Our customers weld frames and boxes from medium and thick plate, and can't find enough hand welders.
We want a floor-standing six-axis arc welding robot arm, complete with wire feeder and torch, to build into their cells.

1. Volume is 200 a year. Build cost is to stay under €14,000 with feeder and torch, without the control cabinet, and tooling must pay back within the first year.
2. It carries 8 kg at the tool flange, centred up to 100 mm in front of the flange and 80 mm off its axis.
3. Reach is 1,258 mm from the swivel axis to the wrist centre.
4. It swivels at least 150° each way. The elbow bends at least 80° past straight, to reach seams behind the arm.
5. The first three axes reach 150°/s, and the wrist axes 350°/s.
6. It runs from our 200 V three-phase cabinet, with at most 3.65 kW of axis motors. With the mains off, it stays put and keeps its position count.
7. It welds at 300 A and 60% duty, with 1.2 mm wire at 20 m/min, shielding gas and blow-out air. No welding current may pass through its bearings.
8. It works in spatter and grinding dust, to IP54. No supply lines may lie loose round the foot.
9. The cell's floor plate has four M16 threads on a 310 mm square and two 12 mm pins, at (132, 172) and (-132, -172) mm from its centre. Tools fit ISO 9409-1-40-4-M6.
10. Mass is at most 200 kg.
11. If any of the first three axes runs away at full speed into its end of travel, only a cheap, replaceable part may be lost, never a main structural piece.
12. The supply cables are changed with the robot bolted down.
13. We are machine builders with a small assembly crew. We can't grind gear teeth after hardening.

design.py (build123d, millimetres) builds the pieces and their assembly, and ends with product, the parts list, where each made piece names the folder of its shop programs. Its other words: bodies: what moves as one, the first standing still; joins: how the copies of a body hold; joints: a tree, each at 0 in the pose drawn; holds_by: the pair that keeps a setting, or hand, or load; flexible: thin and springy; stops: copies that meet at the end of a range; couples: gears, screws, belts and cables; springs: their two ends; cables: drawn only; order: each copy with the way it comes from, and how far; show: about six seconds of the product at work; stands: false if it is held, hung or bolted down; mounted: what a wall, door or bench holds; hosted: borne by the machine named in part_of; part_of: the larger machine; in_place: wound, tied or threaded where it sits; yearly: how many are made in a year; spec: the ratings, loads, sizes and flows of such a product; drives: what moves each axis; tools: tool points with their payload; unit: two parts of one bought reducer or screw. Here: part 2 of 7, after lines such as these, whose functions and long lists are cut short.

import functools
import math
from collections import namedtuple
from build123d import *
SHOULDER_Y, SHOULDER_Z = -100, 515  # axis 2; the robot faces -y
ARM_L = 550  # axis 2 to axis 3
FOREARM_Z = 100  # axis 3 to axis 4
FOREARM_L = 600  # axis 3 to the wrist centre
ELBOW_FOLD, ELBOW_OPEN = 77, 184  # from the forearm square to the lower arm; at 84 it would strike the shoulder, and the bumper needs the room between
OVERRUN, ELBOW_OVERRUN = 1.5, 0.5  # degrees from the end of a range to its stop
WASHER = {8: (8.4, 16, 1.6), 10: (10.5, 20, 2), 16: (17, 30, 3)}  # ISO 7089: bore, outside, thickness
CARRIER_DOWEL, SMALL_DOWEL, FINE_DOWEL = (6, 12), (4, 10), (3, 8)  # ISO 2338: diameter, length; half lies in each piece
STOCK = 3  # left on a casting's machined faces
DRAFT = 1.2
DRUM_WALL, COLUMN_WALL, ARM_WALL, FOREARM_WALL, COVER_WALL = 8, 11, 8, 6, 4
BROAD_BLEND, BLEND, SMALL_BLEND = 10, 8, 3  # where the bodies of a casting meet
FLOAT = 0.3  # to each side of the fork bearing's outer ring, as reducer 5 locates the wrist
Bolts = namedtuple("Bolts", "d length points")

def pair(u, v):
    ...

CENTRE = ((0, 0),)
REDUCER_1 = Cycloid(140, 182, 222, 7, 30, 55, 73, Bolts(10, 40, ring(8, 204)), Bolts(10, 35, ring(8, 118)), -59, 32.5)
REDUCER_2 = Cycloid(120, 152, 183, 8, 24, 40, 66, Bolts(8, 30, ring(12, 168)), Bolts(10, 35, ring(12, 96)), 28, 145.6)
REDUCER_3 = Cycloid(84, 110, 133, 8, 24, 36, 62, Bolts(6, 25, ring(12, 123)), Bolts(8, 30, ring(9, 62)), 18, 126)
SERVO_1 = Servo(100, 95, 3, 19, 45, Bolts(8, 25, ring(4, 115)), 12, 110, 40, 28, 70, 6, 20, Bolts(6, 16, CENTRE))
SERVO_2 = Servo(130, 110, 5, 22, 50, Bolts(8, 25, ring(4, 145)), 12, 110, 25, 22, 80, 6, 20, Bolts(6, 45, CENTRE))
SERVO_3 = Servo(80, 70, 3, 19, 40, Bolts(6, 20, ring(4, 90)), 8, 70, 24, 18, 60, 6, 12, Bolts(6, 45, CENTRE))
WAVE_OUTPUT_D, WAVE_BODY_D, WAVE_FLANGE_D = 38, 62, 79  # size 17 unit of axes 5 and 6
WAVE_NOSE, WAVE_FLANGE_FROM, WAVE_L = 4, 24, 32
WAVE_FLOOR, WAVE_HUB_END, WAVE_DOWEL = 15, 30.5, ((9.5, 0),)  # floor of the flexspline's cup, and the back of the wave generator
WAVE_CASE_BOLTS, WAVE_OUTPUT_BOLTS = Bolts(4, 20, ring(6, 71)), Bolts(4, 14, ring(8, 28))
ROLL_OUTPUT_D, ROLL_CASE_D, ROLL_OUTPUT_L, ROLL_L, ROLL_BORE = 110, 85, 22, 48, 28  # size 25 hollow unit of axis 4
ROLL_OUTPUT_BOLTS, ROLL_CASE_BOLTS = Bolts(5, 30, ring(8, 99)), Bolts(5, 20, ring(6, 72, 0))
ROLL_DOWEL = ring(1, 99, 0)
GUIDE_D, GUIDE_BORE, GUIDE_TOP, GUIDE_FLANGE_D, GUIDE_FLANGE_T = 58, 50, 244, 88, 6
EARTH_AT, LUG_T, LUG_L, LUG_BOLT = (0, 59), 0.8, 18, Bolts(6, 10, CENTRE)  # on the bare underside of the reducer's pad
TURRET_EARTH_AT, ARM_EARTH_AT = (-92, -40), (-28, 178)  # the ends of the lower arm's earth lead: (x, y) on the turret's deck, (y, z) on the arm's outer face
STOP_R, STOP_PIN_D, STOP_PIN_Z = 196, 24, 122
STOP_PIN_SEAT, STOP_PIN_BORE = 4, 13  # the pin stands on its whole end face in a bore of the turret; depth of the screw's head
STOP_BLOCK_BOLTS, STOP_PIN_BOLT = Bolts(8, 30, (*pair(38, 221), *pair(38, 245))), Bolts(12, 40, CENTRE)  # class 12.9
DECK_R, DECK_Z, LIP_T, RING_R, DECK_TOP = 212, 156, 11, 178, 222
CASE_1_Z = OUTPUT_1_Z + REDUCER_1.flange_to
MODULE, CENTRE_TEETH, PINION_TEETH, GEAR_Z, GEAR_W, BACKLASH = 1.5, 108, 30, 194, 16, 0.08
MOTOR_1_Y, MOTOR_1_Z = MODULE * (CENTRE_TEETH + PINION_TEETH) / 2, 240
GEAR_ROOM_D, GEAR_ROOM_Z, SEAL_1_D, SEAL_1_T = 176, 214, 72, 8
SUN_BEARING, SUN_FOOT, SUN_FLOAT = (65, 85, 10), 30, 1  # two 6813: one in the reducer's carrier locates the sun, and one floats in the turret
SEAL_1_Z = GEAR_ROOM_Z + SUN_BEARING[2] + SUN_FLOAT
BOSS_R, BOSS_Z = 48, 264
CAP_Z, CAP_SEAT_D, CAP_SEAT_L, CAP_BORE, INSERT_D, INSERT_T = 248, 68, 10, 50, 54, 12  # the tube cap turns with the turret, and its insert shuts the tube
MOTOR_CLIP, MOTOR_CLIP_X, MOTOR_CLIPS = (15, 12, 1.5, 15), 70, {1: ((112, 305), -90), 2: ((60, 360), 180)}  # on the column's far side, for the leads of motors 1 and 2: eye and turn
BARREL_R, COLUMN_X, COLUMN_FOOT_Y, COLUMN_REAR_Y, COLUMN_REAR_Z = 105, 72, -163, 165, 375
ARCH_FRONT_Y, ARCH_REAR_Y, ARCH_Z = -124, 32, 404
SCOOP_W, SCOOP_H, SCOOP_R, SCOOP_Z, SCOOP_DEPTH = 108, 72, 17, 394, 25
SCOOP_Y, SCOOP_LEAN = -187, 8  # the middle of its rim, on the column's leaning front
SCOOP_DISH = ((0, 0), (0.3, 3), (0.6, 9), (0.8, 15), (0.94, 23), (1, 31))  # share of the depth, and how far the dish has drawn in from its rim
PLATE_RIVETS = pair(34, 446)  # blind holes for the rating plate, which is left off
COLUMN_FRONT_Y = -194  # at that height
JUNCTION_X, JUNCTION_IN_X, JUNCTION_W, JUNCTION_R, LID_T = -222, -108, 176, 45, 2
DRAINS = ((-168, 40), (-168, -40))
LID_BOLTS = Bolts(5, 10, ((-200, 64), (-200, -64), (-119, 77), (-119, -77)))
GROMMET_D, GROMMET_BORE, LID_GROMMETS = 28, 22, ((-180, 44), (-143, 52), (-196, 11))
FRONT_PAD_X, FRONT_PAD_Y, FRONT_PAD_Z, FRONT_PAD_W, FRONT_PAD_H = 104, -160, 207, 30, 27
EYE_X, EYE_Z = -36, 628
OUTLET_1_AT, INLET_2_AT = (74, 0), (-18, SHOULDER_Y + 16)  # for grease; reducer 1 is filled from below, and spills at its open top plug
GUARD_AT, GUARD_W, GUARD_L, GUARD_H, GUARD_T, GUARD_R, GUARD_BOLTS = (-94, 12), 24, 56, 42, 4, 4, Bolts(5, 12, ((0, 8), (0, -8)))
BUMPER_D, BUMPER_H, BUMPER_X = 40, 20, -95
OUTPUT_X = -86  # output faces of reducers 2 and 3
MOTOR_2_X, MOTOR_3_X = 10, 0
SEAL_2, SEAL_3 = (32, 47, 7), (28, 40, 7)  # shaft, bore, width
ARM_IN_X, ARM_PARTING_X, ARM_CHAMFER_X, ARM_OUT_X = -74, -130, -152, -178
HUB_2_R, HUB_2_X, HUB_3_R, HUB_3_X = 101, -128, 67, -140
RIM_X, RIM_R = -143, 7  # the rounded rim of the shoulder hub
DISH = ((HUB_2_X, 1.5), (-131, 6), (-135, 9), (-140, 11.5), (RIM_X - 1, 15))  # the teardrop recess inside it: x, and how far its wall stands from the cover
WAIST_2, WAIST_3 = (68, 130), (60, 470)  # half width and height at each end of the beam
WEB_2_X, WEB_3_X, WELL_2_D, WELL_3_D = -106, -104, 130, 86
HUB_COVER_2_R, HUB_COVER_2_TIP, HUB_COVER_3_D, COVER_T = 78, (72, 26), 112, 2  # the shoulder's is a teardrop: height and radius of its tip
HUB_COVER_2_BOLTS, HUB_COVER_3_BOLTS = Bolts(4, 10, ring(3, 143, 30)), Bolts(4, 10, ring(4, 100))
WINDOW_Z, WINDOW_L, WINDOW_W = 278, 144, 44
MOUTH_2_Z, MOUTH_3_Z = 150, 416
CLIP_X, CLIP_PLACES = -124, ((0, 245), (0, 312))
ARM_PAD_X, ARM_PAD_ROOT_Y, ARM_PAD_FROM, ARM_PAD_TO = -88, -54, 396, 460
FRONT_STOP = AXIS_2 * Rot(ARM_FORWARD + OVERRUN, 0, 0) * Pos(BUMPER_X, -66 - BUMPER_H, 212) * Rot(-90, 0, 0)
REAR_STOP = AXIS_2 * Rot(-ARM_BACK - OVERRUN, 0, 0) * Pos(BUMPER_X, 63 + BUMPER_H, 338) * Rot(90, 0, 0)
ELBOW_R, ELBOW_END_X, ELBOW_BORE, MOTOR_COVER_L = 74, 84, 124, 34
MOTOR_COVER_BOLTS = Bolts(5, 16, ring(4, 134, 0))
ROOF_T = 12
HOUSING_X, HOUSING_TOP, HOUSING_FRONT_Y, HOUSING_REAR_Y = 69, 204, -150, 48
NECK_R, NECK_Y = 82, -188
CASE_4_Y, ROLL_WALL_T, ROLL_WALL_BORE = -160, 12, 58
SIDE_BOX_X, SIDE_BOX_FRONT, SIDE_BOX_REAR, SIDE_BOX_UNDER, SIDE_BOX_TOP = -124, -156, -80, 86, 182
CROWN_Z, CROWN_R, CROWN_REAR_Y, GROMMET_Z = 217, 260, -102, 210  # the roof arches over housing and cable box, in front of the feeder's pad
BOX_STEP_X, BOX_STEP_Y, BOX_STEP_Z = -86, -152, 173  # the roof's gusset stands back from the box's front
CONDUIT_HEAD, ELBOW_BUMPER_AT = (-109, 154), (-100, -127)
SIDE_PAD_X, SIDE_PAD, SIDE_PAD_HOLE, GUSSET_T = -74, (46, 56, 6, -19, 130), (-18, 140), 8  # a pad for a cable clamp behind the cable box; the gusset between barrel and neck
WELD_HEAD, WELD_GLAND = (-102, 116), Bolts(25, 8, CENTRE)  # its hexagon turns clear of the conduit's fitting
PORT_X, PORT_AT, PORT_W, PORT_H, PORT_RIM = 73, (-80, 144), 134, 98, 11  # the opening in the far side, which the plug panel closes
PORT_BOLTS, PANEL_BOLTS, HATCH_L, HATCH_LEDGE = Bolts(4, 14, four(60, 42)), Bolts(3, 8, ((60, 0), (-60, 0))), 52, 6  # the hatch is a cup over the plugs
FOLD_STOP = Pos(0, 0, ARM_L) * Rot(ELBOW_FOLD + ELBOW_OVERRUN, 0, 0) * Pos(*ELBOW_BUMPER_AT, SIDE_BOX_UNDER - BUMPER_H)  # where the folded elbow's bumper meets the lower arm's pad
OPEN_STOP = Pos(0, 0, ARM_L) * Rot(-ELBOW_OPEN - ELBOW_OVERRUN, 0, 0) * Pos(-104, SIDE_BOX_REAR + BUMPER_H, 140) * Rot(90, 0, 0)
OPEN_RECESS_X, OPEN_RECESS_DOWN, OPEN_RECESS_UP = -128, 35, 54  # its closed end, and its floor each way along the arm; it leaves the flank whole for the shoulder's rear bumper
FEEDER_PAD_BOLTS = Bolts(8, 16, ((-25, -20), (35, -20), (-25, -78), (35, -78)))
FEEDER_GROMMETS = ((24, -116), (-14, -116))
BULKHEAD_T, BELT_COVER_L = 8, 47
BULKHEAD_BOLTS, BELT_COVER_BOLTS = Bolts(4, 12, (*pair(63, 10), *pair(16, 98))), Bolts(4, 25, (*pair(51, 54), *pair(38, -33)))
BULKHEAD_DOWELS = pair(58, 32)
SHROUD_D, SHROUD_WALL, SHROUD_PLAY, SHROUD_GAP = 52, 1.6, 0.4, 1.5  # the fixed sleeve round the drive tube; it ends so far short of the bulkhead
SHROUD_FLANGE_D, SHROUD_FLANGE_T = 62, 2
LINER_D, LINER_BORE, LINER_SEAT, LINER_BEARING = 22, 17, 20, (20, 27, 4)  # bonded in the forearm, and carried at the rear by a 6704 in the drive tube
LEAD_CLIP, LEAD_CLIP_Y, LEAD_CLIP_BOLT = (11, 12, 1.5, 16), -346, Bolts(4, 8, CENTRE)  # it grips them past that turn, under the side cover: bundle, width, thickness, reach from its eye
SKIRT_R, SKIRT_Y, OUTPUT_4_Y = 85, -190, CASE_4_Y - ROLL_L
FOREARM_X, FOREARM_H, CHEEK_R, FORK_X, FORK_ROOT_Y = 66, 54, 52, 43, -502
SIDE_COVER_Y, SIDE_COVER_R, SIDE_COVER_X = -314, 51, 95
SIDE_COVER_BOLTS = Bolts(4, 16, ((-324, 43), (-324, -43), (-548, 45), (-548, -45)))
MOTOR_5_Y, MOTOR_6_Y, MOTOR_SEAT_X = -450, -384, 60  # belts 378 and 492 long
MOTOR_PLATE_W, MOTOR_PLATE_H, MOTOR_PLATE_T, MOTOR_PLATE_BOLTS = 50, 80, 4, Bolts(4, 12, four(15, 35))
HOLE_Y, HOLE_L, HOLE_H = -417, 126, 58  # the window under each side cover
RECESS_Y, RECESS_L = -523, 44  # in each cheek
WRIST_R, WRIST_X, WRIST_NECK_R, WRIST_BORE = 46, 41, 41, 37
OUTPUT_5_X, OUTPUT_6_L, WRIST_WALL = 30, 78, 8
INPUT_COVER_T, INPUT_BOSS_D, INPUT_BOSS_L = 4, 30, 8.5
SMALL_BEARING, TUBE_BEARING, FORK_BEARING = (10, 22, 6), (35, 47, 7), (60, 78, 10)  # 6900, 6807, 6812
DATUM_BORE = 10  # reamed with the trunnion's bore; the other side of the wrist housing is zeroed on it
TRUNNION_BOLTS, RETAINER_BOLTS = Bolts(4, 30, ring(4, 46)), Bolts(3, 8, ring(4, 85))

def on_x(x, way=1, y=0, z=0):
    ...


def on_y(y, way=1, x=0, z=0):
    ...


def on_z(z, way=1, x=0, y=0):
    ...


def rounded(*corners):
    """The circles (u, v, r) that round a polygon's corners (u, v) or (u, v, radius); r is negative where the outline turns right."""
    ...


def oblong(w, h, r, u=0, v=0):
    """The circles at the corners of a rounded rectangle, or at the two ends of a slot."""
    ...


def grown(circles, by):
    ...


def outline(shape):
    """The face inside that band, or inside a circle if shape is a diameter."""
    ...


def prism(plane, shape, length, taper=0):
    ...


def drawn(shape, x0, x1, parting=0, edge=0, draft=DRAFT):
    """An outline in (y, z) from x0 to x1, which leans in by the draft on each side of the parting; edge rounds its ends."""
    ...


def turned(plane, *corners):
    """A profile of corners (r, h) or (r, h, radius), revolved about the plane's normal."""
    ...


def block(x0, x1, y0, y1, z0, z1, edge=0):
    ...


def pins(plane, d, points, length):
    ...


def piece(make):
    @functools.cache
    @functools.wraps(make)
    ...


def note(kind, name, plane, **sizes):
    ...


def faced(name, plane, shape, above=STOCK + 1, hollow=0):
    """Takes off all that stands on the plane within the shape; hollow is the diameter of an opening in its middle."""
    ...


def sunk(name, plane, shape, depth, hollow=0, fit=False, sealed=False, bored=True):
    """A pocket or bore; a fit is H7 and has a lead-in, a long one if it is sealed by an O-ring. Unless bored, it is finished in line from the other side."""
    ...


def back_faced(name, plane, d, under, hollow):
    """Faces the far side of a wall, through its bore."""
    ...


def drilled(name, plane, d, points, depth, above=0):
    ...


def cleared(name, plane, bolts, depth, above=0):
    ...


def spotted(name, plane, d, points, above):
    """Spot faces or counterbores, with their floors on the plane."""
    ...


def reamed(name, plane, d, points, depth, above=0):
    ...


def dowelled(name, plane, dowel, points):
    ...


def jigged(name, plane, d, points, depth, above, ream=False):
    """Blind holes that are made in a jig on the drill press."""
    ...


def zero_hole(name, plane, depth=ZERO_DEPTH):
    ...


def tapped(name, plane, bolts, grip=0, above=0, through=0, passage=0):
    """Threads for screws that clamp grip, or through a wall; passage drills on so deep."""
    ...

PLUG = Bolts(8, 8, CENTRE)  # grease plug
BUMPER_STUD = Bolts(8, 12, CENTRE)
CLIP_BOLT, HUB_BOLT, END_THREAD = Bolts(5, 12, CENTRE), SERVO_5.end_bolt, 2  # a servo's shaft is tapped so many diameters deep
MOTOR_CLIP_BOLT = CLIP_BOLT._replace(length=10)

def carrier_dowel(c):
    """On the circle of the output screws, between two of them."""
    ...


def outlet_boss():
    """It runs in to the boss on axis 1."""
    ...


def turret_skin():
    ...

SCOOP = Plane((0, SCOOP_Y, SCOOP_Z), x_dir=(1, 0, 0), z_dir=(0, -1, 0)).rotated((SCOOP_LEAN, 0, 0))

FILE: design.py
TURRET_ARCH = rounded((ARCH_FRONT_Y + 6, DECK_TOP + 2, 14), (ARCH_REAR_Y, DECK_TOP + 2, 12), (ARCH_REAR_Y, ARCH_Z, 34), (ARCH_FRONT_Y - 12, ARCH_Z, 72))


@functools.cache
def turret_rooms():
    """The hollows by name; each has a core of its own."""
    inside, shoulder = COLUMN_X - COLUMN_WALL, on_x(0, 1, SHOULDER_Y, SHOULDER_Z)
    seat, floor = REDUCER_1.flange / 2 + 7, DECK_TOP + 2
    case, pilot = OUTPUT_X + REDUCER_2.flange_to - STOCK, OUTPUT_X + REDUCER_2.length + 4
    boss = turned(Plane.XY, (0, floor - 4), (BOSS_R + 4, floor - 4), (BOSS_R, BOSS_Z, 8), (0, BOSS_Z))
    with BuildPart() as arch:
        add(drawn(TURRET_ARCH, -COLUMN_X - 0.5, COLUMN_X + 0.5))
        leg = drawn(rounded((COLUMN_FOOT_Y + 10, floor + 4, 8), (-60, floor + 4, 8), (12, ARCH_Z - 30, 8), (12, ARCH_Z + 2, 8), (-7, ARCH_Z + 24, 12), (-7, 448, 4), (-183, 448, 4)), -inside, inside)
        behind = [(SCOOP_Y + SCOOP_DEPTH + COLUMN_WALL - 48, z, 48) for z in (SCOOP_Z, SHOULDER_Z)]
        add(leg - prism(on_x(-80), behind, 160) - prism(shoulder.offset(-80), 2 * BARREL_R - 2, 160))
        add([boss, outlet_boss()], mode=Mode.SUBTRACT)
    with BuildPart() as well:
        extrude(on_z(floor + 4) * outline(oblong(2 * inside, 160, 8, 0, ARCH_REAR_Y + 10 + 80)), 220)
        fillet(well.edges().group_by(Axis.Z)[0], 5)
        add([boss, prism(on_z(floor), oblong(SERVO_1.side, SERVO_1.side, 10, 0, MOTOR_1_Y), MOTOR_1_Z + STOCK - floor)], mode=Mode.SUBTRACT)
    with BuildPart() as under:
        add(turned(Plane.XY, (seat, DECK_Z - 8), (DECK_R - 16, DECK_Z - 8), (DECK_R - 16, DECK_Z + 6, 4), (RING_R - 8, DECK_Z + 24, 10), (RING_R - 9, DECK_TOP - 11, 10), (seat - 20, DECK_TOP - 10, 6), (seat - 20, DECK_Z + 40, 6), (seat, DECK_Z + 32, 6)))
        add(block(JUNCTION_X, JUNCTION_IN_X + 30, -JUNCTION_W / 2, JUNCTION_W / 2, DECK_Z - 20, DECK_TOP + 20, 8), mode=Mode.SUBTRACT)
        add(prism(on_z(DECK_Z + 20, 1, 0, MOTOR_1_Y), 76, 50), mode=Mode.SUBTRACT)
        add([block(-4, 4, -200, -80, DECK_Z + 6, 230), block(80, 200, -4, 4, DECK_Z + 6, 230), *pins(on_z(DECK_Z - 20), 34, [(0, -STOP_R)], 60)], mode=Mode.SUBTRACT)
    with BuildPart() as gears:
        add(turned(Plane.XY, (0, DECK_Z - 8), (GEAR_ROOM_D / 2, DECK_Z - 8), (GEAR_ROOM_D / 2, GEAR_ROOM_Z, 3), (GUIDE_D / 2 + 3, GEAR_ROOM_Z), (GUIDE_D / 2 + 3, BOSS_Z + 8), (0, BOSS_Z + 8)))
        add(prism(on_z(GEAR_Z - 10, 1, 0, MOTOR_1_Y), 60, 70))
    barrel = turned(shoulder, (0, -COLUMN_X - 10), (REDUCER_2.flange / 2, -COLUMN_X - 10), (REDUCER_2.flange / 2, case), (REDUCER_2.body / 2 - STOCK, case), (REDUCER_2.body / 2 - STOCK, pilot - STOCK),
                    (17, pilot - STOCK), (17, MOTOR_2_X + STOCK), (BARREL_R - 12, MOTOR_2_X + STOCK, 4), (BARREL_R - 11, COLUMN_X + 10), (0, COLUMN_X + 10))
    with BuildPart() as scoop:
        rim = oblong(SCOOP_W, SCOOP_H, SCOOP_R)
        loft([SCOOP.offset(8) * outline(grown(rim, 0.6)),
              *[SCOOP.offset(-share * SCOOP_DEPTH) * outline(oblong(SCOOP_W - 2.2 * by, SCOOP_H - 2 * by, min(SCOOP_R, SCOOP_H / 2 - by - 1))) for share, by in SCOOP_DISH]])
    with BuildPart() as tub:
        rim = rounded((JUNCTION_X + 8, -JUNCTION_W / 2 + 8, 38), (-seat - 6, -JUNCTION_W / 2 + 8, 20), (-seat - 6, JUNCTION_W / 2 - 8, 20), (JUNCTION_X + 8, JUNCTION_W / 2 - 8, 38))
        extrude(on_z(DECK_Z + 79, -1) * outline(rim), 70, taper=DRAFT)
        fillet(tub.edges().group_by(Axis.Z)[0], 4)
        add([prism(on_z(DECK_Z, 1, x, y), [(0, 0, 8), (-6, math.copysign(6, y), 12)], 90, DRAFT) for x, y in LID_BOLTS.points[:2]], mode=Mode.SUBTRACT)
    return {"gears": gears.part, "ring": under.part, "tub": tub.part, "arch": arch.part, "well": well.part, "barrel": barrel, "scoop": scoop.part}


@piece
def make_turret():
    shoulder = functools.partial(on_x, y=SHOULDER_Y, z=SHOULDER_Z)
    case, pilot = OUTPUT_X + REDUCER_2.flange_to, OUTPUT_X + REDUCER_2.length + 4
    with BuildPart() as turret:
        add(turret_skin())
        add(list(turret_rooms().values()), mode=Mode.SUBTRACT)
        faced("seat of reducer 1", on_z(CASE_1_Z, -1), REDUCER_1.flange + 18, above=5, hollow=GEAR_ROOM_D)
        sunk("pilot of reducer 1", on_z(CASE_1_Z, -1), REDUCER_1.body, 22, hollow=GEAR_ROOM_D, fit=True, sealed=True)
        sunk("seat of the sun's bearing", on_z(GEAR_ROOM_Z, -1), SUN_BEARING[1], SEAL_1_Z - GEAR_ROOM_Z, hollow=GUIDE_D + 6, fit=True)
        sunk("seat of the tube seal", on_z(SEAL_1_Z, -1), SEAL_1_D, SEAL_1_T, hollow=GUIDE_D + 6, fit=True)
        sunk("seat of the tube cap", on_z(SEAL_1_Z + SEAL_1_T, -1), CAP_SEAT_D, CAP_Z + CAP_SEAT_L - SEAL_1_Z - SEAL_1_T, hollow=GUIDE_D + 6, fit=True)
        tapped("case of reducer 1", on_z(CASE_1_Z, -1), REDUCER_1.case_bolts, REDUCER_1.flange_to - REDUCER_1.flange_from)
        tapped("grease outlet 1", on_z(GEAR_ROOM_Z, -1, *OUTLET_1_AT), PLUG, through=DECK_TOP + 10 - GEAR_ROOM_Z)
        sunk("bore for the stop pin", on_z(DECK_Z, -1, 0, -STOP_R), STOP_PIN_D, STOP_PIN_SEAT, fit=True)
        tapped("stop pin", on_z(DECK_Z + STOP_PIN_SEAT, -1, 0, -STOP_R), STOP_PIN_BOLT, through=20)
        drilled("drains of the junction box", on_z(DECK_Z, -1), 6, DRAINS, 11)
        faced("seat of motor 1", on_z(MOTOR_1_Z), oblong(SERVO_1.side + 1, SERVO_1.side + 1, 8, 0, MOTOR_1_Y))
        sunk("pilot of motor 1", on_z(MOTOR_1_Z, 1, 0, MOTOR_1_Y), SERVO_1.pilot, SERVO_1.pilot_h + 1, hollow=60, fit=True)
        tapped("motor 1", on_z(MOTOR_1_Z, 1, 0, MOTOR_1_Y), SERVO_1.bolts, SERVO_1.flange_t)
        faced("seat of the lid", on_z(DECK_TOP), oblong(JUNCTION_IN_X - JUNCTION_X + 6, JUNCTION_W + 10, 10, (JUNCTION_X + JUNCTION_IN_X) / 2, 0))
        tapped("lid", on_z(DECK_TOP), LID_BOLTS, LID_T)
        faced("seat of the cable guard", on_z(DECK_TOP + 2), oblong(GUARD_W, GUARD_L - 2, 5, *GUARD_AT))
        tapped("cable guard", on_z(DECK_TOP + 2, 1, *GUARD_AT), GUARD_BOLTS, GUARD_T)
        faced("seat of the earth lug", on_z(DECK_TOP - 1), oblong(16, 36, 8, TURRET_EARTH_AT[0], TURRET_EARTH_AT[1] - 9))
        tapped("earth screw", on_z(DECK_TOP - 1, 1, *TURRET_EARTH_AT), LUG_BOLT, LUG_T)
        faced("eye bolt pad", on_z(EYE_Z), oblong(COLUMN_X + 24, 76, 10, -COLUMN_X / 2, SHOULDER_Y))
        tapped("eye bolt", on_z(EYE_Z, 1, EYE_X, SHOULDER_Y), Bolts(8, 13, CENTRE))
        tapped("grease inlet 2", on_z(EYE_Z, 1, *INLET_2_AT), PLUG, passage=EYE_Z - SHOULDER_Z - REDUCER_2.body / 2 + 5)
        faced("side toward the arm", shoulder(-COLUMN_X - 0.5, -1), 2 * BARREL_R + 4, hollow=REDUCER_2.flange)
        sunk("recess for the case flange", shoulder(-COLUMN_X - 0.5, -1), REDUCER_2.flange + 4, COLUMN_X + 0.5 + case, hollow=REDUCER_2.body - 2 * STOCK)
        sunk("pilot of reducer 2", shoulder(case, -1), REDUCER_2.body, pilot - case, hollow=34, fit=True, sealed=True)
        tapped("case of reducer 2", shoulder(case, -1), REDUCER_2.case_bolts, REDUCER_2.flange_to - REDUCER_2.flange_from)
        faced("seat of motor 2", shoulder(MOTOR_2_X), 176, hollow=34)
        sunk("pilot of motor 2", shoulder(MOTOR_2_X), SERVO_2.pilot, SERVO_2.pilot_h + 1, hollow=34, fit=True)
        sunk("seat of seal 2", shoulder(MOTOR_2_X - SERVO_2.pilot_h - 1), SEAL_2[1], SEAL_2[2], hollow=34, fit=True)
        sunk("way for the input gear", shoulder(MOTOR_2_X - SERVO_2.pilot_h - 1 - SEAL_2[2]), 40, 14, hollow=34)
        tapped("motor 2", shoulder(MOTOR_2_X), SERVO_2.bolts, SERVO_2.flange_t)
        for at, _ in MOTOR_CLIPS.values():
            spotted("seat of a lead clip", on_x(MOTOR_CLIP_X, 1, *at), 2 * MOTOR_CLIP[3] + MOTOR_CLIP[1] + 2, CENTRE, STOCK)
            tapped("lead clip", on_x(MOTOR_CLIP_X, 1, *at), MOTOR_CLIP_BOLT, through=COLUMN_WALL)
        for x in (-FRONT_PAD_X, FRONT_PAD_X):
            faced("transport pad", on_y(FRONT_PAD_Y, -1, x, FRONT_PAD_Z), oblong(FRONT_PAD_W + 8, FRONT_PAD_H + 7, 6))
        tapped("transport pads", on_y(FRONT_PAD_Y, -1, 0, FRONT_PAD_Z), Bolts(8, 12, pair(FRONT_PAD_X, 0)))
        zero_hole("zero of axis 2", on_y(SHOULDER_Y - BARREL_R + 1, -1, case + 6, SHOULDER_Z))
        jigged("rating plate", on_y(COLUMN_FRONT_Y, -1), 3, PLATE_RIVETS, 4, 3)
        for stop in (FRONT_STOP, REAR_STOP):
            spotted("bumper seat", Plane(stop), BUMPER_D + 2, CENTRE, STOCK + 1)
            tapped("bumper", Plane(stop), BUMPER_STUD)
    return turret.part


TEARDROP = [(0, 0, HUB_COVER_2_R), (0, -HUB_COVER_2_TIP[0], HUB_COVER_2_TIP[1])]  # as seen from outside
ARM_OPENINGS = oblong(WINDOW_W, WINDOW_L, WINDOW_W / 2, 0, WINDOW_Z), [(0, 70, 55), (0, MOUTH_2_Z - 28, 30)], [(0, MOUTH_3_Z + 22, 24), (0, 488, 38)]


def arm_body(inset):
    """The beam with its two hubs, before the ramps are cut: drafted sides and a broad chamfer along the outer face."""
    (w2, z2), (w3, z3) = WAIST_2, WAIST_3
    side = grown([(0, 0, HUB_2_R), (w2 + 150, z2, -150), (w3 + 200, z3, -200), (0, ARM_L, HUB_3_R), (-w3 - 200, z3, -200), (-w2 - 150, z2, -150)], -inset)
    slope, chamfer = math.tan(math.radians(DRAFT)), ARM_CHAMFER_X + inset / 3
    levels = [(ARM_IN_X - 2 - inset, (ARM_IN_X - 2 - inset - ARM_PARTING_X) * slope), (ARM_PARTING_X, 0), (chamfer, (ARM_PARTING_X - chamfer) * slope), (ARM_OUT_X + inset, 0.88 * (chamfer - ARM_OUT_X - inset))]
    if inset:
        levels[:1] = [(levels[0][0], levels[0][1] + 3), (levels[0][0] - 3, levels[0][1])]
    return Solid.make_loft([on_x(x) * outline(grown(side, -narrower)).outer_wire() for x, narrower in levels], ruled=True)


def stop_recess(wall=0):
    """The recess round the elbow's bumper, or that with a wall all round it. It opens toward the elbow."""
    corners = [(OPEN_STOP * Pos(0, along + math.copysign(out, along), STOCK + out)).position for along, out in ((OPEN_RECESS_DOWN, 0), (OPEN_RECESS_DOWN, 34), (-OPEN_RECESS_UP, 34), (-OPEN_RECESS_UP, 0))]
    shape = grown(rounded(*[(p.Y, p.Z, 8) for p in corners]), wall - 1)
    solid = prism(on_x(OPEN_RECESS_X - wall), shape, 60 + wall, -DRAFT)
    return solid.fillet(3 + wall / 2, solid.edges().group_by(Axis.X)[0])


def arm_pad_y(z):
    """The pad's face slants, so that the folded elbow's bumper lands flat on it"""
    return FOLD_STOP.position.Y + (z - FOLD_STOP.position.Z) / math.tan(math.radians(ELBOW_FOLD + ELBOW_OVERRUN))


@functools.cache
def arm_skin():
    with BuildPart() as skin:
        add(arm_body(0))
        ramps = rounded((RIM_X, -130), (RIM_X, 14, 90), (ARM_OUT_X - 3, 136, 0), (ARM_OUT_X - 3, 450, 0), (HUB_3_X, 556, 60), (HUB_3_X, ARM_L + 90), (-200, ARM_L + 90), (-200, -130))
        add(prism(on_y(120, -1), ramps, 240), mode=Mode.SUBTRACT)
        fillet([e for e in skin.edges(Select.NEW) if e.center().Z < MOUTH_2_Z and e.bounding_box().size.Z > 1], RIM_R)
        add(prism(on_y(120, -1), rounded((-60, 350), (-60, 492), (-72, 492), (-84, 476, 12), (-84, 378, 12), (-72, 362)), 240), mode=Mode.SUBTRACT)
        add([prism(on_x(ARM_IN_X - 4, 1, 0, z), 2 * r - 4, 4 + STOCK, 2) for z, r in ((0, HUB_2_R), (ARM_L, HUB_3_R))])
        pad = rounded(*[(ARM_PAD_ROOT_Y, z, 3) for z in (ARM_PAD_FROM, ARM_PAD_TO)], *[(arm_pad_y(z), z, 3) for z in (ARM_PAD_TO, ARM_PAD_FROM)])
        add(drawn(pad, ARM_PARTING_X - 3, ARM_PAD_X, ARM_PARTING_X))
        add(stop_recess(), mode=Mode.SUBTRACT)
    return skin.part


@functools.cache
def arm_room():
    with BuildPart() as room:
        add(arm_body(ARM_WALL))
        add([prism(on_x(x, 1, 0, z), 2 * r + 2, 70) for x, z, r in ((HUB_2_X, 0, HUB_2_R), (HUB_3_X, ARM_L, HUB_3_R))], mode=Mode.SUBTRACT)
        dish = Solid.make_loft([on_x(x, -1) * outline([(0, 0, HUB_COVER_2_R + by), (0, -MOUTH_2_Z + 28, 8 + 2 * by)]).outer_wire() for x, by in DISH])
        add(prism(on_x(HUB_2_X + 1, -1), 2 * HUB_2_R + 2, HUB_2_X + 1 - RIM_X) - dish, mode=Mode.SUBTRACT)
        add(prism(on_y(120, -1), rounded((-60, 340), (-60, 500), (-92, 500), (-92, 372, 12), (-78, 352)), 240), mode=Mode.SUBTRACT)
        add([prism(on_x(-80, -1, *at), 32, -80 - CLIP_X + STOCK, 5) for at in CLIP_PLACES], mode=Mode.SUBTRACT)
        add([stop_recess(ARM_WALL + STOCK), prism(Plane(OPEN_STOP * Rot(180, 0, 0)), [(0, 0, 13), (14, 0, 13)], BUMPER_STUD.length + 10, 8)], mode=Mode.SUBTRACT)
        add([prism(on_x(ARM_OUT_X - 8), shape, 26) for shape in ARM_OPENINGS])
        for z, x, web, well, reducer in ((0, HUB_2_X, WEB_2_X, WELL_2_D, REDUCER_2), (ARM_L, HUB_3_X, WEB_3_X, WELL_3_D, REDUCER_3)):
            add(turned(on_x(0, -1, 0, z), (0, STOCK - web), (well / 2 - 1, STOCK - web, 3), (well / 2, 4 - x), (0, 4 - x)))
    return room.part


@piece
def make_lower_arm():
    hubs = ((0, HUB_2_R, HUB_2_X, WEB_2_X, WELL_2_D, REDUCER_2, grown(TEARDROP, 0.5), HUB_COVER_2_BOLTS), (ARM_L, HUB_3_R, HUB_3_X, WEB_3_X, WELL_3_D, REDUCER_3, HUB_COVER_3_D + 1, HUB_COVER_3_BOLTS))
    with BuildPart() as arm:
        add(arm_skin())
        add(arm_room(), mode=Mode.SUBTRACT)
        for z, r, x, web, well, reducer, cover, cover_bolts in hubs:
            faced("hub face", on_x(ARM_IN_X, 1, 0, z), 2 * r + 4)
            sunk("recess for the case", on_x(ARM_IN_X, 1, 0, z), reducer.body + 4, 6)
            sunk("pilot for the carrier", on_x(ARM_IN_X - 6, 1, 0, z), reducer.output, ARM_IN_X - 6 - OUTPUT_X, fit=True)
            cleared("carrier screws", on_x(OUTPUT_X, 1, 0, z), reducer.output_bolts, OUTPUT_X - web + STOCK)
            dowelled("carrier dowel", on_x(OUTPUT_X, 1, 0, z), CARRIER_DOWEL, carrier_dowel(reducer))
            zero_hole("zeros of axes 2 and 3", on_y(1 - r, -1, OUTPUT_X - 8, z))
            faced("seat of the hub cover", on_x(x + COVER_T, -1, 0, z), cover, above=36, hollow=well - 4)
            spotted("seats of the carrier screws", on_x(web, -1, 0, z), WASHER[reducer.output_bolts.d][1] + 2, reducer.output_bolts.points, STOCK + 1)
            tapped("hub cover", on_x(x + COVER_T, -1, 0, z), cover_bolts, COVER_T)
            tapped("grease outlet", on_x(OUTPUT_X, 1, reducer.grease, z), PLUG, through=OUTPUT_X - web + STOCK)
        for y, z in CLIP_PLACES:
            spotted("clip seat", on_x(CLIP_X, -1, y, z), 25, CENTRE, STOCK + 1)
            tapped("conduit clip", on_x(CLIP_X, -1, y, z), CLIP_BOLT, 3)
        ends = [(OPEN_STOP * Pos(0, way * BUMPER_D / 2, 11)).position for way in (1, -1)]
        sunk("bumper seat", on_x(ARM_IN_X), [(p.Y, p.Z, 11) for p in ends], ARM_IN_X - OPEN_STOP.position.X + BUMPER_D / 2 + 1)
        tapped("bumper", Plane(OPEN_STOP), BUMPER_STUD)
        faced("seat of the earth lug", on_x(ARM_OUT_X + 0.5, -1, *ARM_EARTH_AT), oblong(16, 36, 8, 0, 9))
        tapped("earth screw", on_x(ARM_OUT_X + 0.5, -1, *ARM_EARTH_AT), LUG_BOLT, through=ARM_WALL)
        drilled("tooling holes", on_x(ARM_IN_X), 8, CLIP_PLACES, ARM_IN_X - CLIP_X - CLIP_BOLT.length)
    return arm.part


PEAR = [(34, -16, 24), (29, 10, 40), (30, 88, 16), (-30, 88, 16), (-29, 10, 40), (-34, -16, 24)]  # the housing's rear end about axis 4

def crown():
    """The cable box, and the arched roof that runs on from it over the housing."""
    left, right, front, rear, under = SIDE_BOX_X - STOCK, HOUSING_X - 4, SIDE_BOX_FRONT - 2, SIDE_BOX_REAR + 2, SIDE_BOX_UNDER - STOCK - 2
    side = rounded((front, under, 4), (rear, under, 4), (rear, SIDE_BOX_TOP - 14, 30), (CROWN_REAR_Y, CROWN_Z + 2, 16), (front, CROWN_Z + 2, 26))
    arch = rounded((left, under - 5), (right, under - 5), (right, HOUSING_TOP, 12), (0, CROWN_Z + 1, CROWN_R), (-HOUSING_X - 7, HOUSING_TOP + 1, 60), (left, SIDE_BOX_TOP))
    solid = drawn(side, left - 1, right + 1) & prism(on_y(0, -1), arch, 200)
    sharp = [e for e in solid.edges() if (lambda a, b: a.normal_at(e @ 0.5).dot(b.normal_at(e @ 0.5)) < 0.95)(*[f for f in solid.faces() if e in f.edges()])]
    return solid.fillet(5, sharp) - prism(on_x(BOX_STEP_X, -1, BOX_STEP_Y - 15, BOX_STEP_Z + 30), oblong(30, 60, 2), BOX_STEP_X - left + 5, -DRAFT)


@functools.cache
def elbow_skin():
    roll = on_y(0, -1, 0, FOREARM_Z)
    lean = COLUMN_X * math.tan(math.radians(DRAFT))
    with BuildPart() as skin:
        add(turned(on_x(0), (0, -COLUMN_X - STOCK), (ELBOW_R - lean, -COLUMN_X - STOCK), (ELBOW_R, 0), (ELBOW_R - lean - 0.4, ELBOW_END_X + STOCK), (0, ELBOW_END_X + STOCK)))
        add(turned(roll, (0, -20), (HOUSING_X + 1, -20, 12), (HOUSING_X + 2, 92, 60), (NECK_R, 150, 40), (NECK_R + 0.5, STOCK - NECK_Y), (0, STOCK - NECK_Y)))
        fillet(skin.edges(Select.NEW), BROAD_BLEND)
        add(drawn(rounded((HOUSING_FRONT_Y, FOREARM_Z - 6, 22), (8, FOREARM_Z - 6, 22), (8, HOUSING_TOP - 0.5, 22), (HOUSING_FRONT_Y, HOUSING_TOP - 0.5, 30)), -HOUSING_X, HOUSING_X, edge=16))
        fillet(skin.edges(Select.NEW), BROAD_BLEND)
        add(prism(on_y(HOUSING_REAR_Y + STOCK, -1, 0, FOREARM_Z), PEAR, 70))
        add(drawn(oblong(104, 16, 4, -54, HOUSING_TOP + STOCK - 8), -46, 50))
        add(drawn(rounded((-ELBOW_R - 2, -10, 5), (-20, -10, 5), (-20, 60, 5), (-ELBOW_R - 2, 60, 5)), -34, 42, edge=3))
        fillet(skin.edges(Select.NEW), SMALL_BLEND)
        add(drawn(oblong(PORT_W + 6, PORT_H + 6, 10, *PORT_AT), 0, PORT_X + STOCK))
        add(crown())
        add([drawn(oblong(*SIDE_PAD), SIDE_PAD_X, 0, edge=2), drawn(rounded((-110, 40, 3), (-ELBOW_R + 4, -24, 3), (-56, 40, 3)), -GUSSET_T / 2, GUSSET_T / 2, edge=2)])
    return skin.part


@functools.cache
def elbow_room():
    roll, inside = on_y(0, -1, 0, FOREARM_Z), HOUSING_X - 8
    wall, case, pilot = CASE_4_Y + ROLL_WALL_T + STOCK, OUTPUT_X + REDUCER_3.flange_to - STOCK, OUTPUT_X + REDUCER_3.length + 3 - STOCK
    with BuildPart() as room:
        add(turned(roll, (0, -4), (inside + 1, -4, 8), (inside + 2, 100, 40), (inside + 8, -wall, 6), (0, -wall)))
        add(block(-inside + 1, inside - 1, wall + 0.5, -2, FOREARM_Z, HOUSING_TOP - ROOF_T, 14))
        add(prism(on_y(HOUSING_REAR_Y + 10, -1, 0, FOREARM_Z), grown(PEAR, -12), 90))
        add(block(SIDE_BOX_X + 12, -40, wall + 1, SIDE_BOX_REAR - 7, SIDE_BOX_UNDER + 20, SIDE_BOX_TOP - 7, 10))
        under_roof = rounded((SIDE_BOX_X + 15, SIDE_BOX_TOP - 22, 4), (-30, SIDE_BOX_TOP - 22, 4), (-30, GROMMET_Z - ROOF_T - 1, 4), (-HOUSING_X - 5, HOUSING_TOP - 8, 20), (SIDE_BOX_X + 15, SIDE_BOX_TOP - 2, 4))
        add(prism(on_y(CROWN_REAR_Y - 1, -1), under_roof, CROWN_REAR_Y - wall - 4))
        add(block(-inside + 12, inside - 12, wall + 2, CROWN_REAR_Y + 10, HOUSING_TOP - 40, GROMMET_Z - ROOF_T, 5))
        add(turned(on_x(0), (0, -90), (ELBOW_R, -90), (ELBOW_R, -28), (REDUCER_3.body / 2 + 7, -22), (REDUCER_3.body / 2 + 7, MOTOR_3_X + STOCK), (0, MOTOR_3_X + STOCK)), mode=Mode.SUBTRACT)
        add(turned(roll, (0, -wall - 5), (ROLL_WALL_BORE / 2 - STOCK, -wall - 5), (ROLL_WALL_BORE / 2 - STOCK, STOCK - CASE_4_Y), (ROLL_CASE_D / 2 - STOCK, STOCK - CASE_4_Y), (ROLL_CASE_D / 2 - STOCK, STOCK + 6 - CASE_4_Y),
                   (ROLL_OUTPUT_D / 2 + 12, STOCK + 6 - CASE_4_Y, 4), (ROLL_OUTPUT_D / 2 + 13, 10 - NECK_Y), (0, 10 - NECK_Y)))
        add(turned(on_x(0), (0, -COLUMN_X - 10), (REDUCER_3.flange / 2 - 2, -COLUMN_X - 10), (REDUCER_3.flange / 2 - 2, case), (REDUCER_3.body / 2 - STOCK, case), (REDUCER_3.body / 2 - STOCK, pilot),
                   (14, pilot), (14, MOTOR_3_X + STOCK), (ELBOW_BORE / 2 - 1, MOTOR_3_X + STOCK, 4), (ELBOW_BORE / 2, ELBOW_END_X + 10), (0, ELBOW_END_X + 10)))
        add(block(12, 50, -40, 6, 30, 90, 8))
        add(prism(on_x(inside + 1), oblong(PORT_W + 14, PORT_H + 6, 10, *PORT_AT), 20), mode=Mode.SUBTRACT)
    return room.part


@piece
def make_elbow_housing():
    roll = functools.partial(on_y, z=FOREARM_Z)
    case, pilot, seal = OUTPUT_X + REDUCER_3.flange_to, OUTPUT_X + REDUCER_3.length + 3, MOTOR_3_X - SERVO_3.pilot_h - 1
    with BuildPart() as housing:
        add(elbow_skin())
        add(elbow_room(), mode=Mode.SUBTRACT)
        faced("side toward the arm", on_x(-COLUMN_X, -1), 2 * ELBOW_R + 2, hollow=REDUCER_3.flange - 4)
        sunk("recess for the case flange", on_x(-COLUMN_X, -1), REDUCER_3.flange + 2, COLUMN_X + case, hollow=REDUCER_3.body - 2 * STOCK)
        sunk("pilot of reducer 3", on_x(case, -1), REDUCER_3.body, pilot - case, hollow=28, fit=True, sealed=True)
        tapped("case of reducer 3", on_x(case, -1), REDUCER_3.case_bolts, REDUCER_3.flange_to - REDUCER_3.flange_from)
        faced("side of the cable box", on_x(SIDE_BOX_X, -1, (SIDE_BOX_FRONT + SIDE_BOX_REAR) / 2, (SIDE_BOX_UNDER + SIDE_BOX_TOP) / 2), oblong(SIDE_BOX_REAR - SIDE_BOX_FRONT + 20, 118, 10))
        tapped("conduit fitting", on_x(SIDE_BOX_X, -1, *CONDUIT_HEAD), Bolts(32, 12, CENTRE), through=14)
        tapped("gland of the welding lead", on_x(SIDE_BOX_X, -1, *WELD_HEAD), WELD_GLAND, through=16)
        tapped("pad for a cable clamp", on_x(SIDE_PAD_X, -1), Bolts(6, 6, [(SIDE_PAD_HOLE[0], -SIDE_PAD_HOLE[1])]))
        zero_hole("zero of axis 4", on_x(0.5 - NECK_R, -1, NECK_Y + 10, FOREARM_Z))
        faced("seat of the hatch", on_x(PORT_X, 1, *PORT_AT), oblong(PORT_W + 8, PORT_H + 8, 10), above=NECK_R + 1 - PORT_X)
        sunk("opening for the sockets", on_x(PORT_X, 1, *PORT_AT), oblong(PORT_W - 2 * PORT_RIM, PORT_H - 2 * PORT_RIM, 8), 20)
        tapped("hatch", on_x(PORT_X, 1, *PORT_AT), PORT_BOLTS, HATCH_LEDGE + COVER_T)
        tapped("plug panel", on_x(PORT_X, 1, *PORT_AT), PANEL_BOLTS, COVER_T)
        faced("seat of the motor cover", on_x(ELBOW_END_X), 2 * ELBOW_R + 2, hollow=ELBOW_BORE - 2)
        faced("seat of motor 3", on_x(MOTOR_3_X), 112, hollow=28)
        sunk("pilot of motor 3", on_x(MOTOR_3_X), SERVO_3.pilot, SERVO_3.pilot_h + 1, hollow=28, fit=True)
        sunk("seat of seal 3", on_x(seal), SEAL_3[1], SEAL_3[2], hollow=28, fit=True)
        sunk("way for the input gear", on_x(seal - SEAL_3[2]), 34, 11, hollow=28)
        tapped("motor 3", on_x(MOTOR_3_X), SERVO_3.bolts, SERVO_3.flange_t)
        tapped("motor cover", on_x(ELBOW_END_X), MOTOR_COVER_BOLTS, 6)
        faced("neck", roll(NECK_Y, -1), 2 * NECK_R + 4, hollow=ROLL_OUTPUT_D + 24)
        faced("floor of the neck", roll(CASE_4_Y - 6, -1), ROLL_OUTPUT_D + 14, hollow=ROLL_CASE_D - 2 * STOCK)
        sunk("pilot of reducer 4", roll(CASE_4_Y - 6, -1), ROLL_CASE_D, 6, hollow=ROLL_WALL_BORE - 2 * STOCK, fit=True)
        seat = SHROUD_FLANGE_T + SHROUD_PLAY
        sunk("seat of the shroud's flange", roll(CASE_4_Y, -1), SHROUD_FLANGE_D + 2 * SHROUD_PLAY, seat, hollow=ROLL_WALL_BORE - 2 * STOCK)
        sunk("way for the drive tube", roll(CASE_4_Y + seat, -1), ROLL_WALL_BORE, ROLL_WALL_T + STOCK + 1 - seat, hollow=ROLL_WALL_BORE - 2 * STOCK, fit=True)  # the rear end is zeroed on it
        back_faced("seat of the case screws", roll(CASE_4_Y + ROLL_WALL_T, -1), ROLL_CASE_D, STOCK + 1, ROLL_WALL_BORE)
        cleared("case of reducer 4", roll(CASE_4_Y, -1), ROLL_CASE_BOLTS, ROLL_WALL_T + STOCK)
        tapped("grease inlet 3", on_y(-ELBOW_R - 1, -1, pilot - 2, 0), PLUG, above=2, passage=ELBOW_R + 3 - REDUCER_3.body / 2)
        tapped("zeroing gauge", on_y(-ELBOW_R + 1, -1, -42, 0), Bolts(5, 5, CENTRE), above=2)
        zero_hole("zero of axis 3", on_y(-ELBOW_R + 1.5, -1, -57, 0), 7)
        faced("seat of the bulkhead", roll(HOUSING_REAR_Y), [(u, -v, r + 1) for u, v, r in reversed(PEAR)])
        spotted("ways for the lower case screws", roll(0), 10, [p for p in ROLL_CASE_BOLTS.points if p[1] > 1], HOUSING_REAR_Y)
        dowelled("bulkhead dowels", roll(HOUSING_REAR_Y), SMALL_DOWEL, [(u, -v) for u, v in BULKHEAD_DOWELS])
        for bolts, grip in ((BULKHEAD_BOLTS, BULKHEAD_T - 4), (BELT_COVER_BOLTS, BULKHEAD_T + 8)):
            tapped("bulkhead and belt cover", roll(HOUSING_REAR_Y), bolts._replace(points=[(u, -v) for u, v in bolts.points]), grip)
        faced("feeder pad", on_z(HOUSING_TOP), oblong(2 * HOUSING_X + 10, 156, 10, 0, -14))
        tapped("feeder bracket", on_z(HOUSING_TOP), FEEDER_PAD_BOLTS, through=ROOF_T)
        sunk("seat of the grommets", on_z(CROWN_Z), [(*at, GROMMET_D / 2 + 4) for at in FEEDER_GROMMETS], CROWN_Z - GROMMET_Z)
        spotted("ways for the feeder's lines", on_z(GROMMET_Z - ROOF_T - 2), GROMMET_D, FEEDER_GROMMETS, ROOF_T + 3)
        spotted("bumper seat", on_z(SIDE_BOX_UNDER, -1, *ELBOW_BUMPER_AT), BUMPER_D + 2, CENTRE, BUMPER_H)
        tapped("bumper", on_z(SIDE_BOX_UNDER, -1, *ELBOW_BUMPER_AT), BUMPER_STUD)
    return housing.part


@functools.cache
def forearm_skin():
    nose = -SKIRT_Y
    with BuildPart() as skin:
        add(turned(on_y(0, -1), (0, nose - STOCK), (SKIRT_R, nose - STOCK), (SKIRT_R, nose + 13, 4), (SKIRT_R - 7, nose + 14, 2), (SKIRT_R - 8, nose + 20, 3), (70, nose + 22, 4), (64, nose + 80, 120), (50, nose + 175), (0, nose + 175)))
        side = [(-FOREARM_L, 0, CHEEK_R + 1), *rounded((-FOREARM_L, -FOREARM_H), (-322, -FOREARM_H - 1.5, 30), (-286, -26, 20), (-216, -22, 8), (-216, 22, 8), (-286, 26, 20), (-322, FOREARM_H + 1.5, 30), (-FOREARM_L, FOREARM_H))[1:-1]]
        add(drawn(side, -FOREARM_X - STOCK, FOREARM_X + STOCK, edge=3))
        fillet(skin.edges(Select.NEW), BLEND)
    return skin.part


@functools.cache
def forearm_room():
    nose, high = -SKIRT_Y, FOREARM_H - FOREARM_WALL
    with BuildPart() as room:
        add(turned(on_y(0, -1), (0, nose + 34), (62, nose + 34, 6), (57, nose + 80, 100), (43, nose + 168), (0, nose + 168)))
        add(turned(on_y(0, -1), (0, nose + 30), (20, nose + 30), (17, nose + 43, 3), (0, nose + 43)), mode=Mode.SUBTRACT)
        add(block(-MOTOR_SEAT_X + 9, MOTOR_SEAT_X - 9, FORK_ROOT_Y + 8, -322, -high, high, 8))
        add(prism(on_x(-FOREARM_X - 10), oblong(HOLE_L, HOLE_H, 6, HOLE_Y, 0), 2 * FOREARM_X + 20))
        add(prism(on_z(-70), oblong(2 * FORK_X - 2, 200, 10, 0, FORK_ROOT_Y - 100), 140))
        for way in (1, -1):
            recess = prism(on_x(way * (FORK_X + 8), way), oblong(RECESS_L, HOLE_H + 6, 12, RECESS_Y, 0), 26)
            add(recess.fillet(4, recess.edges().group_by(Axis.X)[0 if way > 0 else -1]))
        add(prism(on_x(-FOREARM_X - 10, 1, -FOREARM_L), WAVE_BODY_D - 2 * STOCK, 2 * FOREARM_X + 20))
        add(prism(on_y(OUTPUT_4_Y + STOCK), ROLL_OUTPUT_D - 2 * STOCK, 30))
    return room.part


@piece
def make_forearm():
    bend = functools.partial(on_x, y=-FOREARM_L)
    flange, seat = OUTPUT_5_X + WAVE_FLANGE_FROM, FORK_BEARING[2] + 2 * FLOAT
    with BuildPart() as forearm:
        add(forearm_skin())
        add(forearm_room(), mode=Mode.SUBTRACT)
        faced("skirt", on_y(SKIRT_Y), 2 * SKIRT_R + 4, hollow=ROLL_OUTPUT_D - 2 * STOCK)
        sunk("pilot of reducer 4", on_y(SKIRT_Y), ROLL_OUTPUT_D, SKIRT_Y - OUTPUT_4_Y, fit=True)
        drilled("cable way", on_y(OUTPUT_4_Y), LINER_BORE + 1, CENTRE, 27)
        sunk("seat of the liner", on_y(OUTPUT_4_Y), LINER_BEARING[0], LINER_SEAT, fit=True)
        tapped("output of reducer 4", on_y(OUTPUT_4_Y), ROLL_OUTPUT_BOLTS, ROLL_OUTPUT_L)
        dowelled("output dowel", on_y(OUTPUT_4_Y), SMALL_DOWEL, ROLL_DOWEL)
        zero_hole("zero of axis 4", on_x(-SKIRT_R, -1, SKIRT_Y - 5.5))
        zero_hole("zero of axis 5", on_y(-FOREARM_L - CHEEK_R, -1, -FORK_X - 8))
        for way, motor in ((1, MOTOR_5_Y), (-1, MOTOR_6_Y)):
            faced("seat of the side cover", on_x(way * FOREARM_X, way), oblong(450, 130, 10, -438, 0), above=5)
            sunk("seat of the motor plate", on_x(way * FOREARM_X, way), oblong(MOTOR_PLATE_W + 10, MOTOR_PLATE_H + 2, 5, motor, 0), FOREARM_X - MOTOR_SEAT_X)
            tapped("motor plate", on_x(way * MOTOR_SEAT_X, way, motor), MOTOR_PLATE_BOLTS, through=11)
            tapped("side cover", on_x(way * FOREARM_X, way), SIDE_COVER_BOLTS, 7)
        sunk("recess for the flange of reducer 5", bend(FOREARM_X), WAVE_FLANGE_D + 2, FOREARM_X - flange, hollow=WAVE_BODY_D - 2 * STOCK)
        sunk("pilot of reducer 5", bend(flange), WAVE_BODY_D, flange - FORK_X + 2, hollow=WAVE_BODY_D - 2 * STOCK, fit=True, bored=False)
        note("line bore", "pilot of reducer 5", bend(FORK_X - 2, -1), d=WAVE_BODY_D, depth=flange - FORK_X + 3)
        tapped("case of reducer 5", bend(flange), WAVE_CASE_BOLTS, through=flange - FORK_X + 1)
        tapped("clip of the leads", on_x(FOREARM_X, 1, LEAD_CLIP_Y), LEAD_CLIP_BOLT, LEAD_CLIP[2])
        sunk("seat of the fork bearing", bend(-FOREARM_X, -1), FORK_BEARING[1], seat, hollow=WAVE_BODY_D - 2 * STOCK, fit=True)
        sunk("way for the trunnion", bend(seat - FOREARM_X, -1), FORK_BEARING[1] - 5, FOREARM_X - seat - FORK_X + 2, hollow=WAVE_BODY_D - 2 * STOCK)
        tapped("bearing retainer", bend(-FOREARM_X, -1), RETAINER_BOLTS, COVER_T)
    return forearm.part


WRIST_FACE = OUTPUT_6_L - WAVE_L - INPUT_COVER_T
WRIST_END = WRIST_X - 1
WRIST_PORTS = on_y(WRIST_R - 0.5), on_z(0.5 - WRIST_R, -1)  # grease inlet and outlet of the mitre gears and reducer 6


@functools.cache
def wrist_skin():
    with BuildPart() as skin:
        add(turned(on_x(0), (0, -WRIST_END - STOCK), (WRIST_R - 4, -WRIST_END - STOCK), (WRIST_R - 3.5, -30, 3), (WRIST_R - 0.6, -26, 3), (WRIST_R, 0), (WRIST_R - 0.6, 26, 3), (WRIST_R - 3.5, 30, 3), (WRIST_R - 4, WRIST_END + STOCK), (0, WRIST_END + STOCK)))
        add(prism(on_y(-4, -1), 2 * WRIST_NECK_R - 1, WRIST_FACE + STOCK - 4))
        fillet(skin.edges(Select.NEW), SMALL_BLEND)
    return skin.part


@functools.cache
def wrist_room():
    with BuildPart() as room:
        add(prism(on_x(-WRIST_X - 10), WRIST_BORE - 2 * STOCK, WRIST_X + 10 + OUTPUT_5_X - WRIST_WALL - STOCK))
        add(prism(on_y(0, -1), INPUT_BOSS_D - 2 * STOCK, WRIST_R + 10))
    return room.part


@piece
def make_wrist_housing():
    with BuildPart() as housing:
        add(wrist_skin())
        add(wrist_room(), mode=Mode.SUBTRACT)
        faced("side toward the trunnion", on_x(-WRIST_END, -1), 2 * WRIST_R + 20, hollow=WRIST_BORE - 2 * STOCK)
        sunk("bore for the trunnion", on_x(-WRIST_END, -1), WRIST_BORE, WRIST_END + OUTPUT_5_X - WRIST_WALL, fit=True)
        tapped("trunnion", on_x(-WRIST_END, -1), TRUNNION_BOLTS, FOREARM_X - WRIST_END - 5)
        reamed("datum bore", on_x(OUTPUT_5_X - WRIST_WALL, -1), DATUM_BORE, CENTRE, WRIST_END + STOCK + 1 - OUTPUT_5_X + WRIST_WALL)
        faced("side toward reducer 5", on_x(WRIST_END), 2 * WRIST_R + 20)
        sunk("recess for the case", on_x(WRIST_END), WAVE_BODY_D + 2, WRIST_END - OUTPUT_5_X - 3)
        sunk("pilot for the output", on_x(OUTPUT_5_X + 3), WAVE_OUTPUT_D, 3, fit=True)
        cleared("output screws", on_x(OUTPUT_5_X), WAVE_OUTPUT_BOLTS, WRIST_WALL + STOCK)
        dowelled("output dowel", on_x(OUTPUT_5_X), FINE_DOWEL, WAVE_DOWEL)
        zero_hole("zero of axes 5 and 6", on_z(WRIST_R))
        for port in WRIST_PORTS:
            tapped("grease ports", port, PLUG, above=1.5, passage=WRIST_R - WRIST_BORE / 2 + 2)
        faced("seat of reducer 6", on_y(-WRIST_FACE, -1), 2 * WRIST_R + 10, above=5, hollow=INPUT_BOSS_D - 2 * STOCK)
        sunk("bore for the input cover", on_y(-WRIST_FACE, -1), INPUT_BOSS_D, WRIST_FACE - 8, hollow=INPUT_BOSS_D - 2 * STOCK, fit=True)
        tapped("case of reducer 6", on_y(-WRIST_FACE, -1), WAVE_CASE_BOLTS, WAVE_L - WAVE_FLANGE_FROM + INPUT_COVER_T)
    return housing.part


def side_cover_body(wall):
    """Round at the wrist, square at the rear, with a broad chamfer all round."""
    high = SIDE_COVER_X - FOREARM_X
    levels = [(-STOCK - wall, wall - 0.3, 0), (9 - wall / 2.5, wall + 0.3, 0.3), (high - wall, 23 + wall / 2.5, 7)]
    rims = [[(-FOREARM_L, 0, SIDE_COVER_R - inset), *[(SIDE_COVER_Y - wall - rear - 6, way * (SIDE_COVER_R - inset - 6), 6) for way in (-1, 1)]] for _, inset, rear in levels]
    return Solid.make_loft([on_z(level[0]) * outline(rim).outer_wire() for level, rim in zip(levels, rims)], ruled=True)


@functools.cache
def side_cover_skin():
    with BuildPart() as skin:
        add(side_cover_body(0))
        fillet(skin.edges().group_by(Axis.Z)[-1], 3)
    return skin.part


@functools.cache
def side_cover_room():
    with BuildPart() as room:
        add(side_cover_body(COVER_WALL))
        fillet(room.edges().group_by(Axis.Z)[-1], 3)
        add([prism(on_z(SIDE_COVER_X - FOREARM_X, -1, *at), 19, 40, 3) for at in SIDE_COVER_BOLTS.points], mode=Mode.SUBTRACT)
    return room.part


@piece
def make_side_cover():
    with BuildPart() as cover:
        add(side_cover_skin())
        add(side_cover_room(), mode=Mode.SUBTRACT)
        faced("sealing rim", on_z(0, -1), oblong(380, 130, 32, -482, 0))
        spotted("screw seats", on_z(7), 10, SIDE_COVER_BOLTS.points, 16)
        cleared("screws", on_z(7), SIDE_COVER_BOLTS, 7)
    return cover.part


MOTOR_COVER_R = ELBOW_R - 1.8


@functools.cache
def motor_cover_skin():
    return turned(Plane.XY, (0, -STOCK), (MOTOR_COVER_R, -STOCK), (MOTOR_COVER_R - 1, MOTOR_COVER_L, 7), (0, MOTOR_COVER_L))


@functools.cache
def motor_cover_room():
    with BuildPart() as room:
        add(turned(Plane.XY, (0, -STOCK - 1), (MOTOR_COVER_R - 7, -STOCK - 1), (MOTOR_COVER_R - 8, MOTOR_COVER_L - COVER_WALL, 5), (0, MOTOR_COVER_L - COVER_WALL)))
        add([prism(on_z(MOTOR_COVER_L, -1, *at), 22, 45, 2) for at in MOTOR_COVER_BOLTS.points], mode=Mode.SUBTRACT)
    return room.part


@piece
def make_motor_cover():
    with BuildPart() as cover:
        add(motor_cover_skin())
        add(motor_cover_room(), mode=Mode.SUBTRACT)
        faced("sealing rim", on_z(0, -1), 2 * ELBOW_R + 4, hollow=2 * ELBOW_R - 36)
        spotted("screw notches", on_z(6), 12, MOTOR_COVER_BOLTS.points, MOTOR_COVER_L - 5)
        cleared("screws", on_z(6), MOTOR_COVER_BOLTS, 6)
    return cover.part


@functools.cache
def belt_cover_skin():
    with BuildPart() as skin:
        extrude(on_z(-STOCK) * outline(PEAR), BELT_COVER_L + STOCK, taper=2)
        fillet(skin.edges().group_by(Axis.Z)[-1], 14)
    return skin.part


@functools.cache
def belt_cover_room():
    with BuildPart() as room:
        extrude(on_z(-STOCK - 1) * outline(grown(PEAR, -COVER_WALL)), BELT_COVER_L + STOCK + 1 - COVER_WALL, taper=2)
        fillet(room.edges().group_by(Axis.Z)[-1], 14 - COVER_WALL)
        add([prism(on_z(BELT_COVER_L, -1, *at), 21, 60, 2) for at in BELT_COVER_BOLTS.points], mode=Mode.SUBTRACT)
    return room.part


@piece
def make_belt_cover():
    with BuildPart() as cover:
        add(belt_cover_skin())
        add(belt_cover_room(), mode=Mode.SUBTRACT)
        faced("sealing rim", on_z(0, -1), oblong(170, 180, 32, 0, -32))
        cleared("screws", on_z(0, -1), BELT_COVER_BOLTS._replace(points=[(u, -v) for u, v in BELT_COVER_BOLTS.points]), 8)
        for u, v in BELT_COVER_BOLTS.points:
            out = (u, v - 12) if v < 0 else (1.22 * u, v + 4)
            sunk("screw notch", on_z(BELT_COVER_L), [(u, v, 5.5), (*out, 5.5)], BELT_COVER_L - 8)
    return cover.part


def hatch_corners(z, wall=0):
    """The hollows over the hatch's four screws, from z upward."""
    return [prism(on_z(z), oblong(40 + 2 * wall, 40 + 2 * wall, 6 + wall, u + math.copysign(14, u), v + math.copysign(14, v)), HATCH_L + 10, -1.5) for u, v in PORT_BOLTS.points]


@functools.cache
def hatch_skin():
    with BuildPart() as skin:
        extrude(on_z(-STOCK) * outline(oblong(PORT_W + 2, PORT_H + 2, 9)), HATCH_L + STOCK, taper=1.5)
        fillet(skin.edges().group_by(Axis.Z)[-1], 6)
        add(hatch_corners(HATCH_LEDGE + 2), mode=Mode.SUBTRACT)
    return skin.part


@functools.cache
def hatch_room():
    with BuildPart() as room:
        extrude(on_z(-STOCK - 1) * outline(oblong(PORT_W + 2 - 2 * COVER_WALL, PORT_H + 2 - 2 * COVER_WALL, 5)), HATCH_L + STOCK + 1 - COVER_WALL, taper=1.5)
        fillet(room.edges().group_by(Axis.Z)[-1], 2)
        add(hatch_corners(-STOCK - 2, COVER_WALL), mode=Mode.SUBTRACT)
    return room.part


@piece
def make_elbow_hatch():
    with BuildPart() as hatch:
        add(hatch_skin())
        add(hatch_room(), mode=Mode.SUBTRACT)
        faced("sealing rim", on_z(0, -1), oblong(PORT_W + 24, PORT_H + 24, 32))
        spotted("screw seats", on_z(HATCH_LEDGE), 9, PORT_BOLTS.points, 3)
        cleared("screws", on_z(0, -1), PORT_BOLTS, HATCH_LEDGE + 3)
    return hatch.part
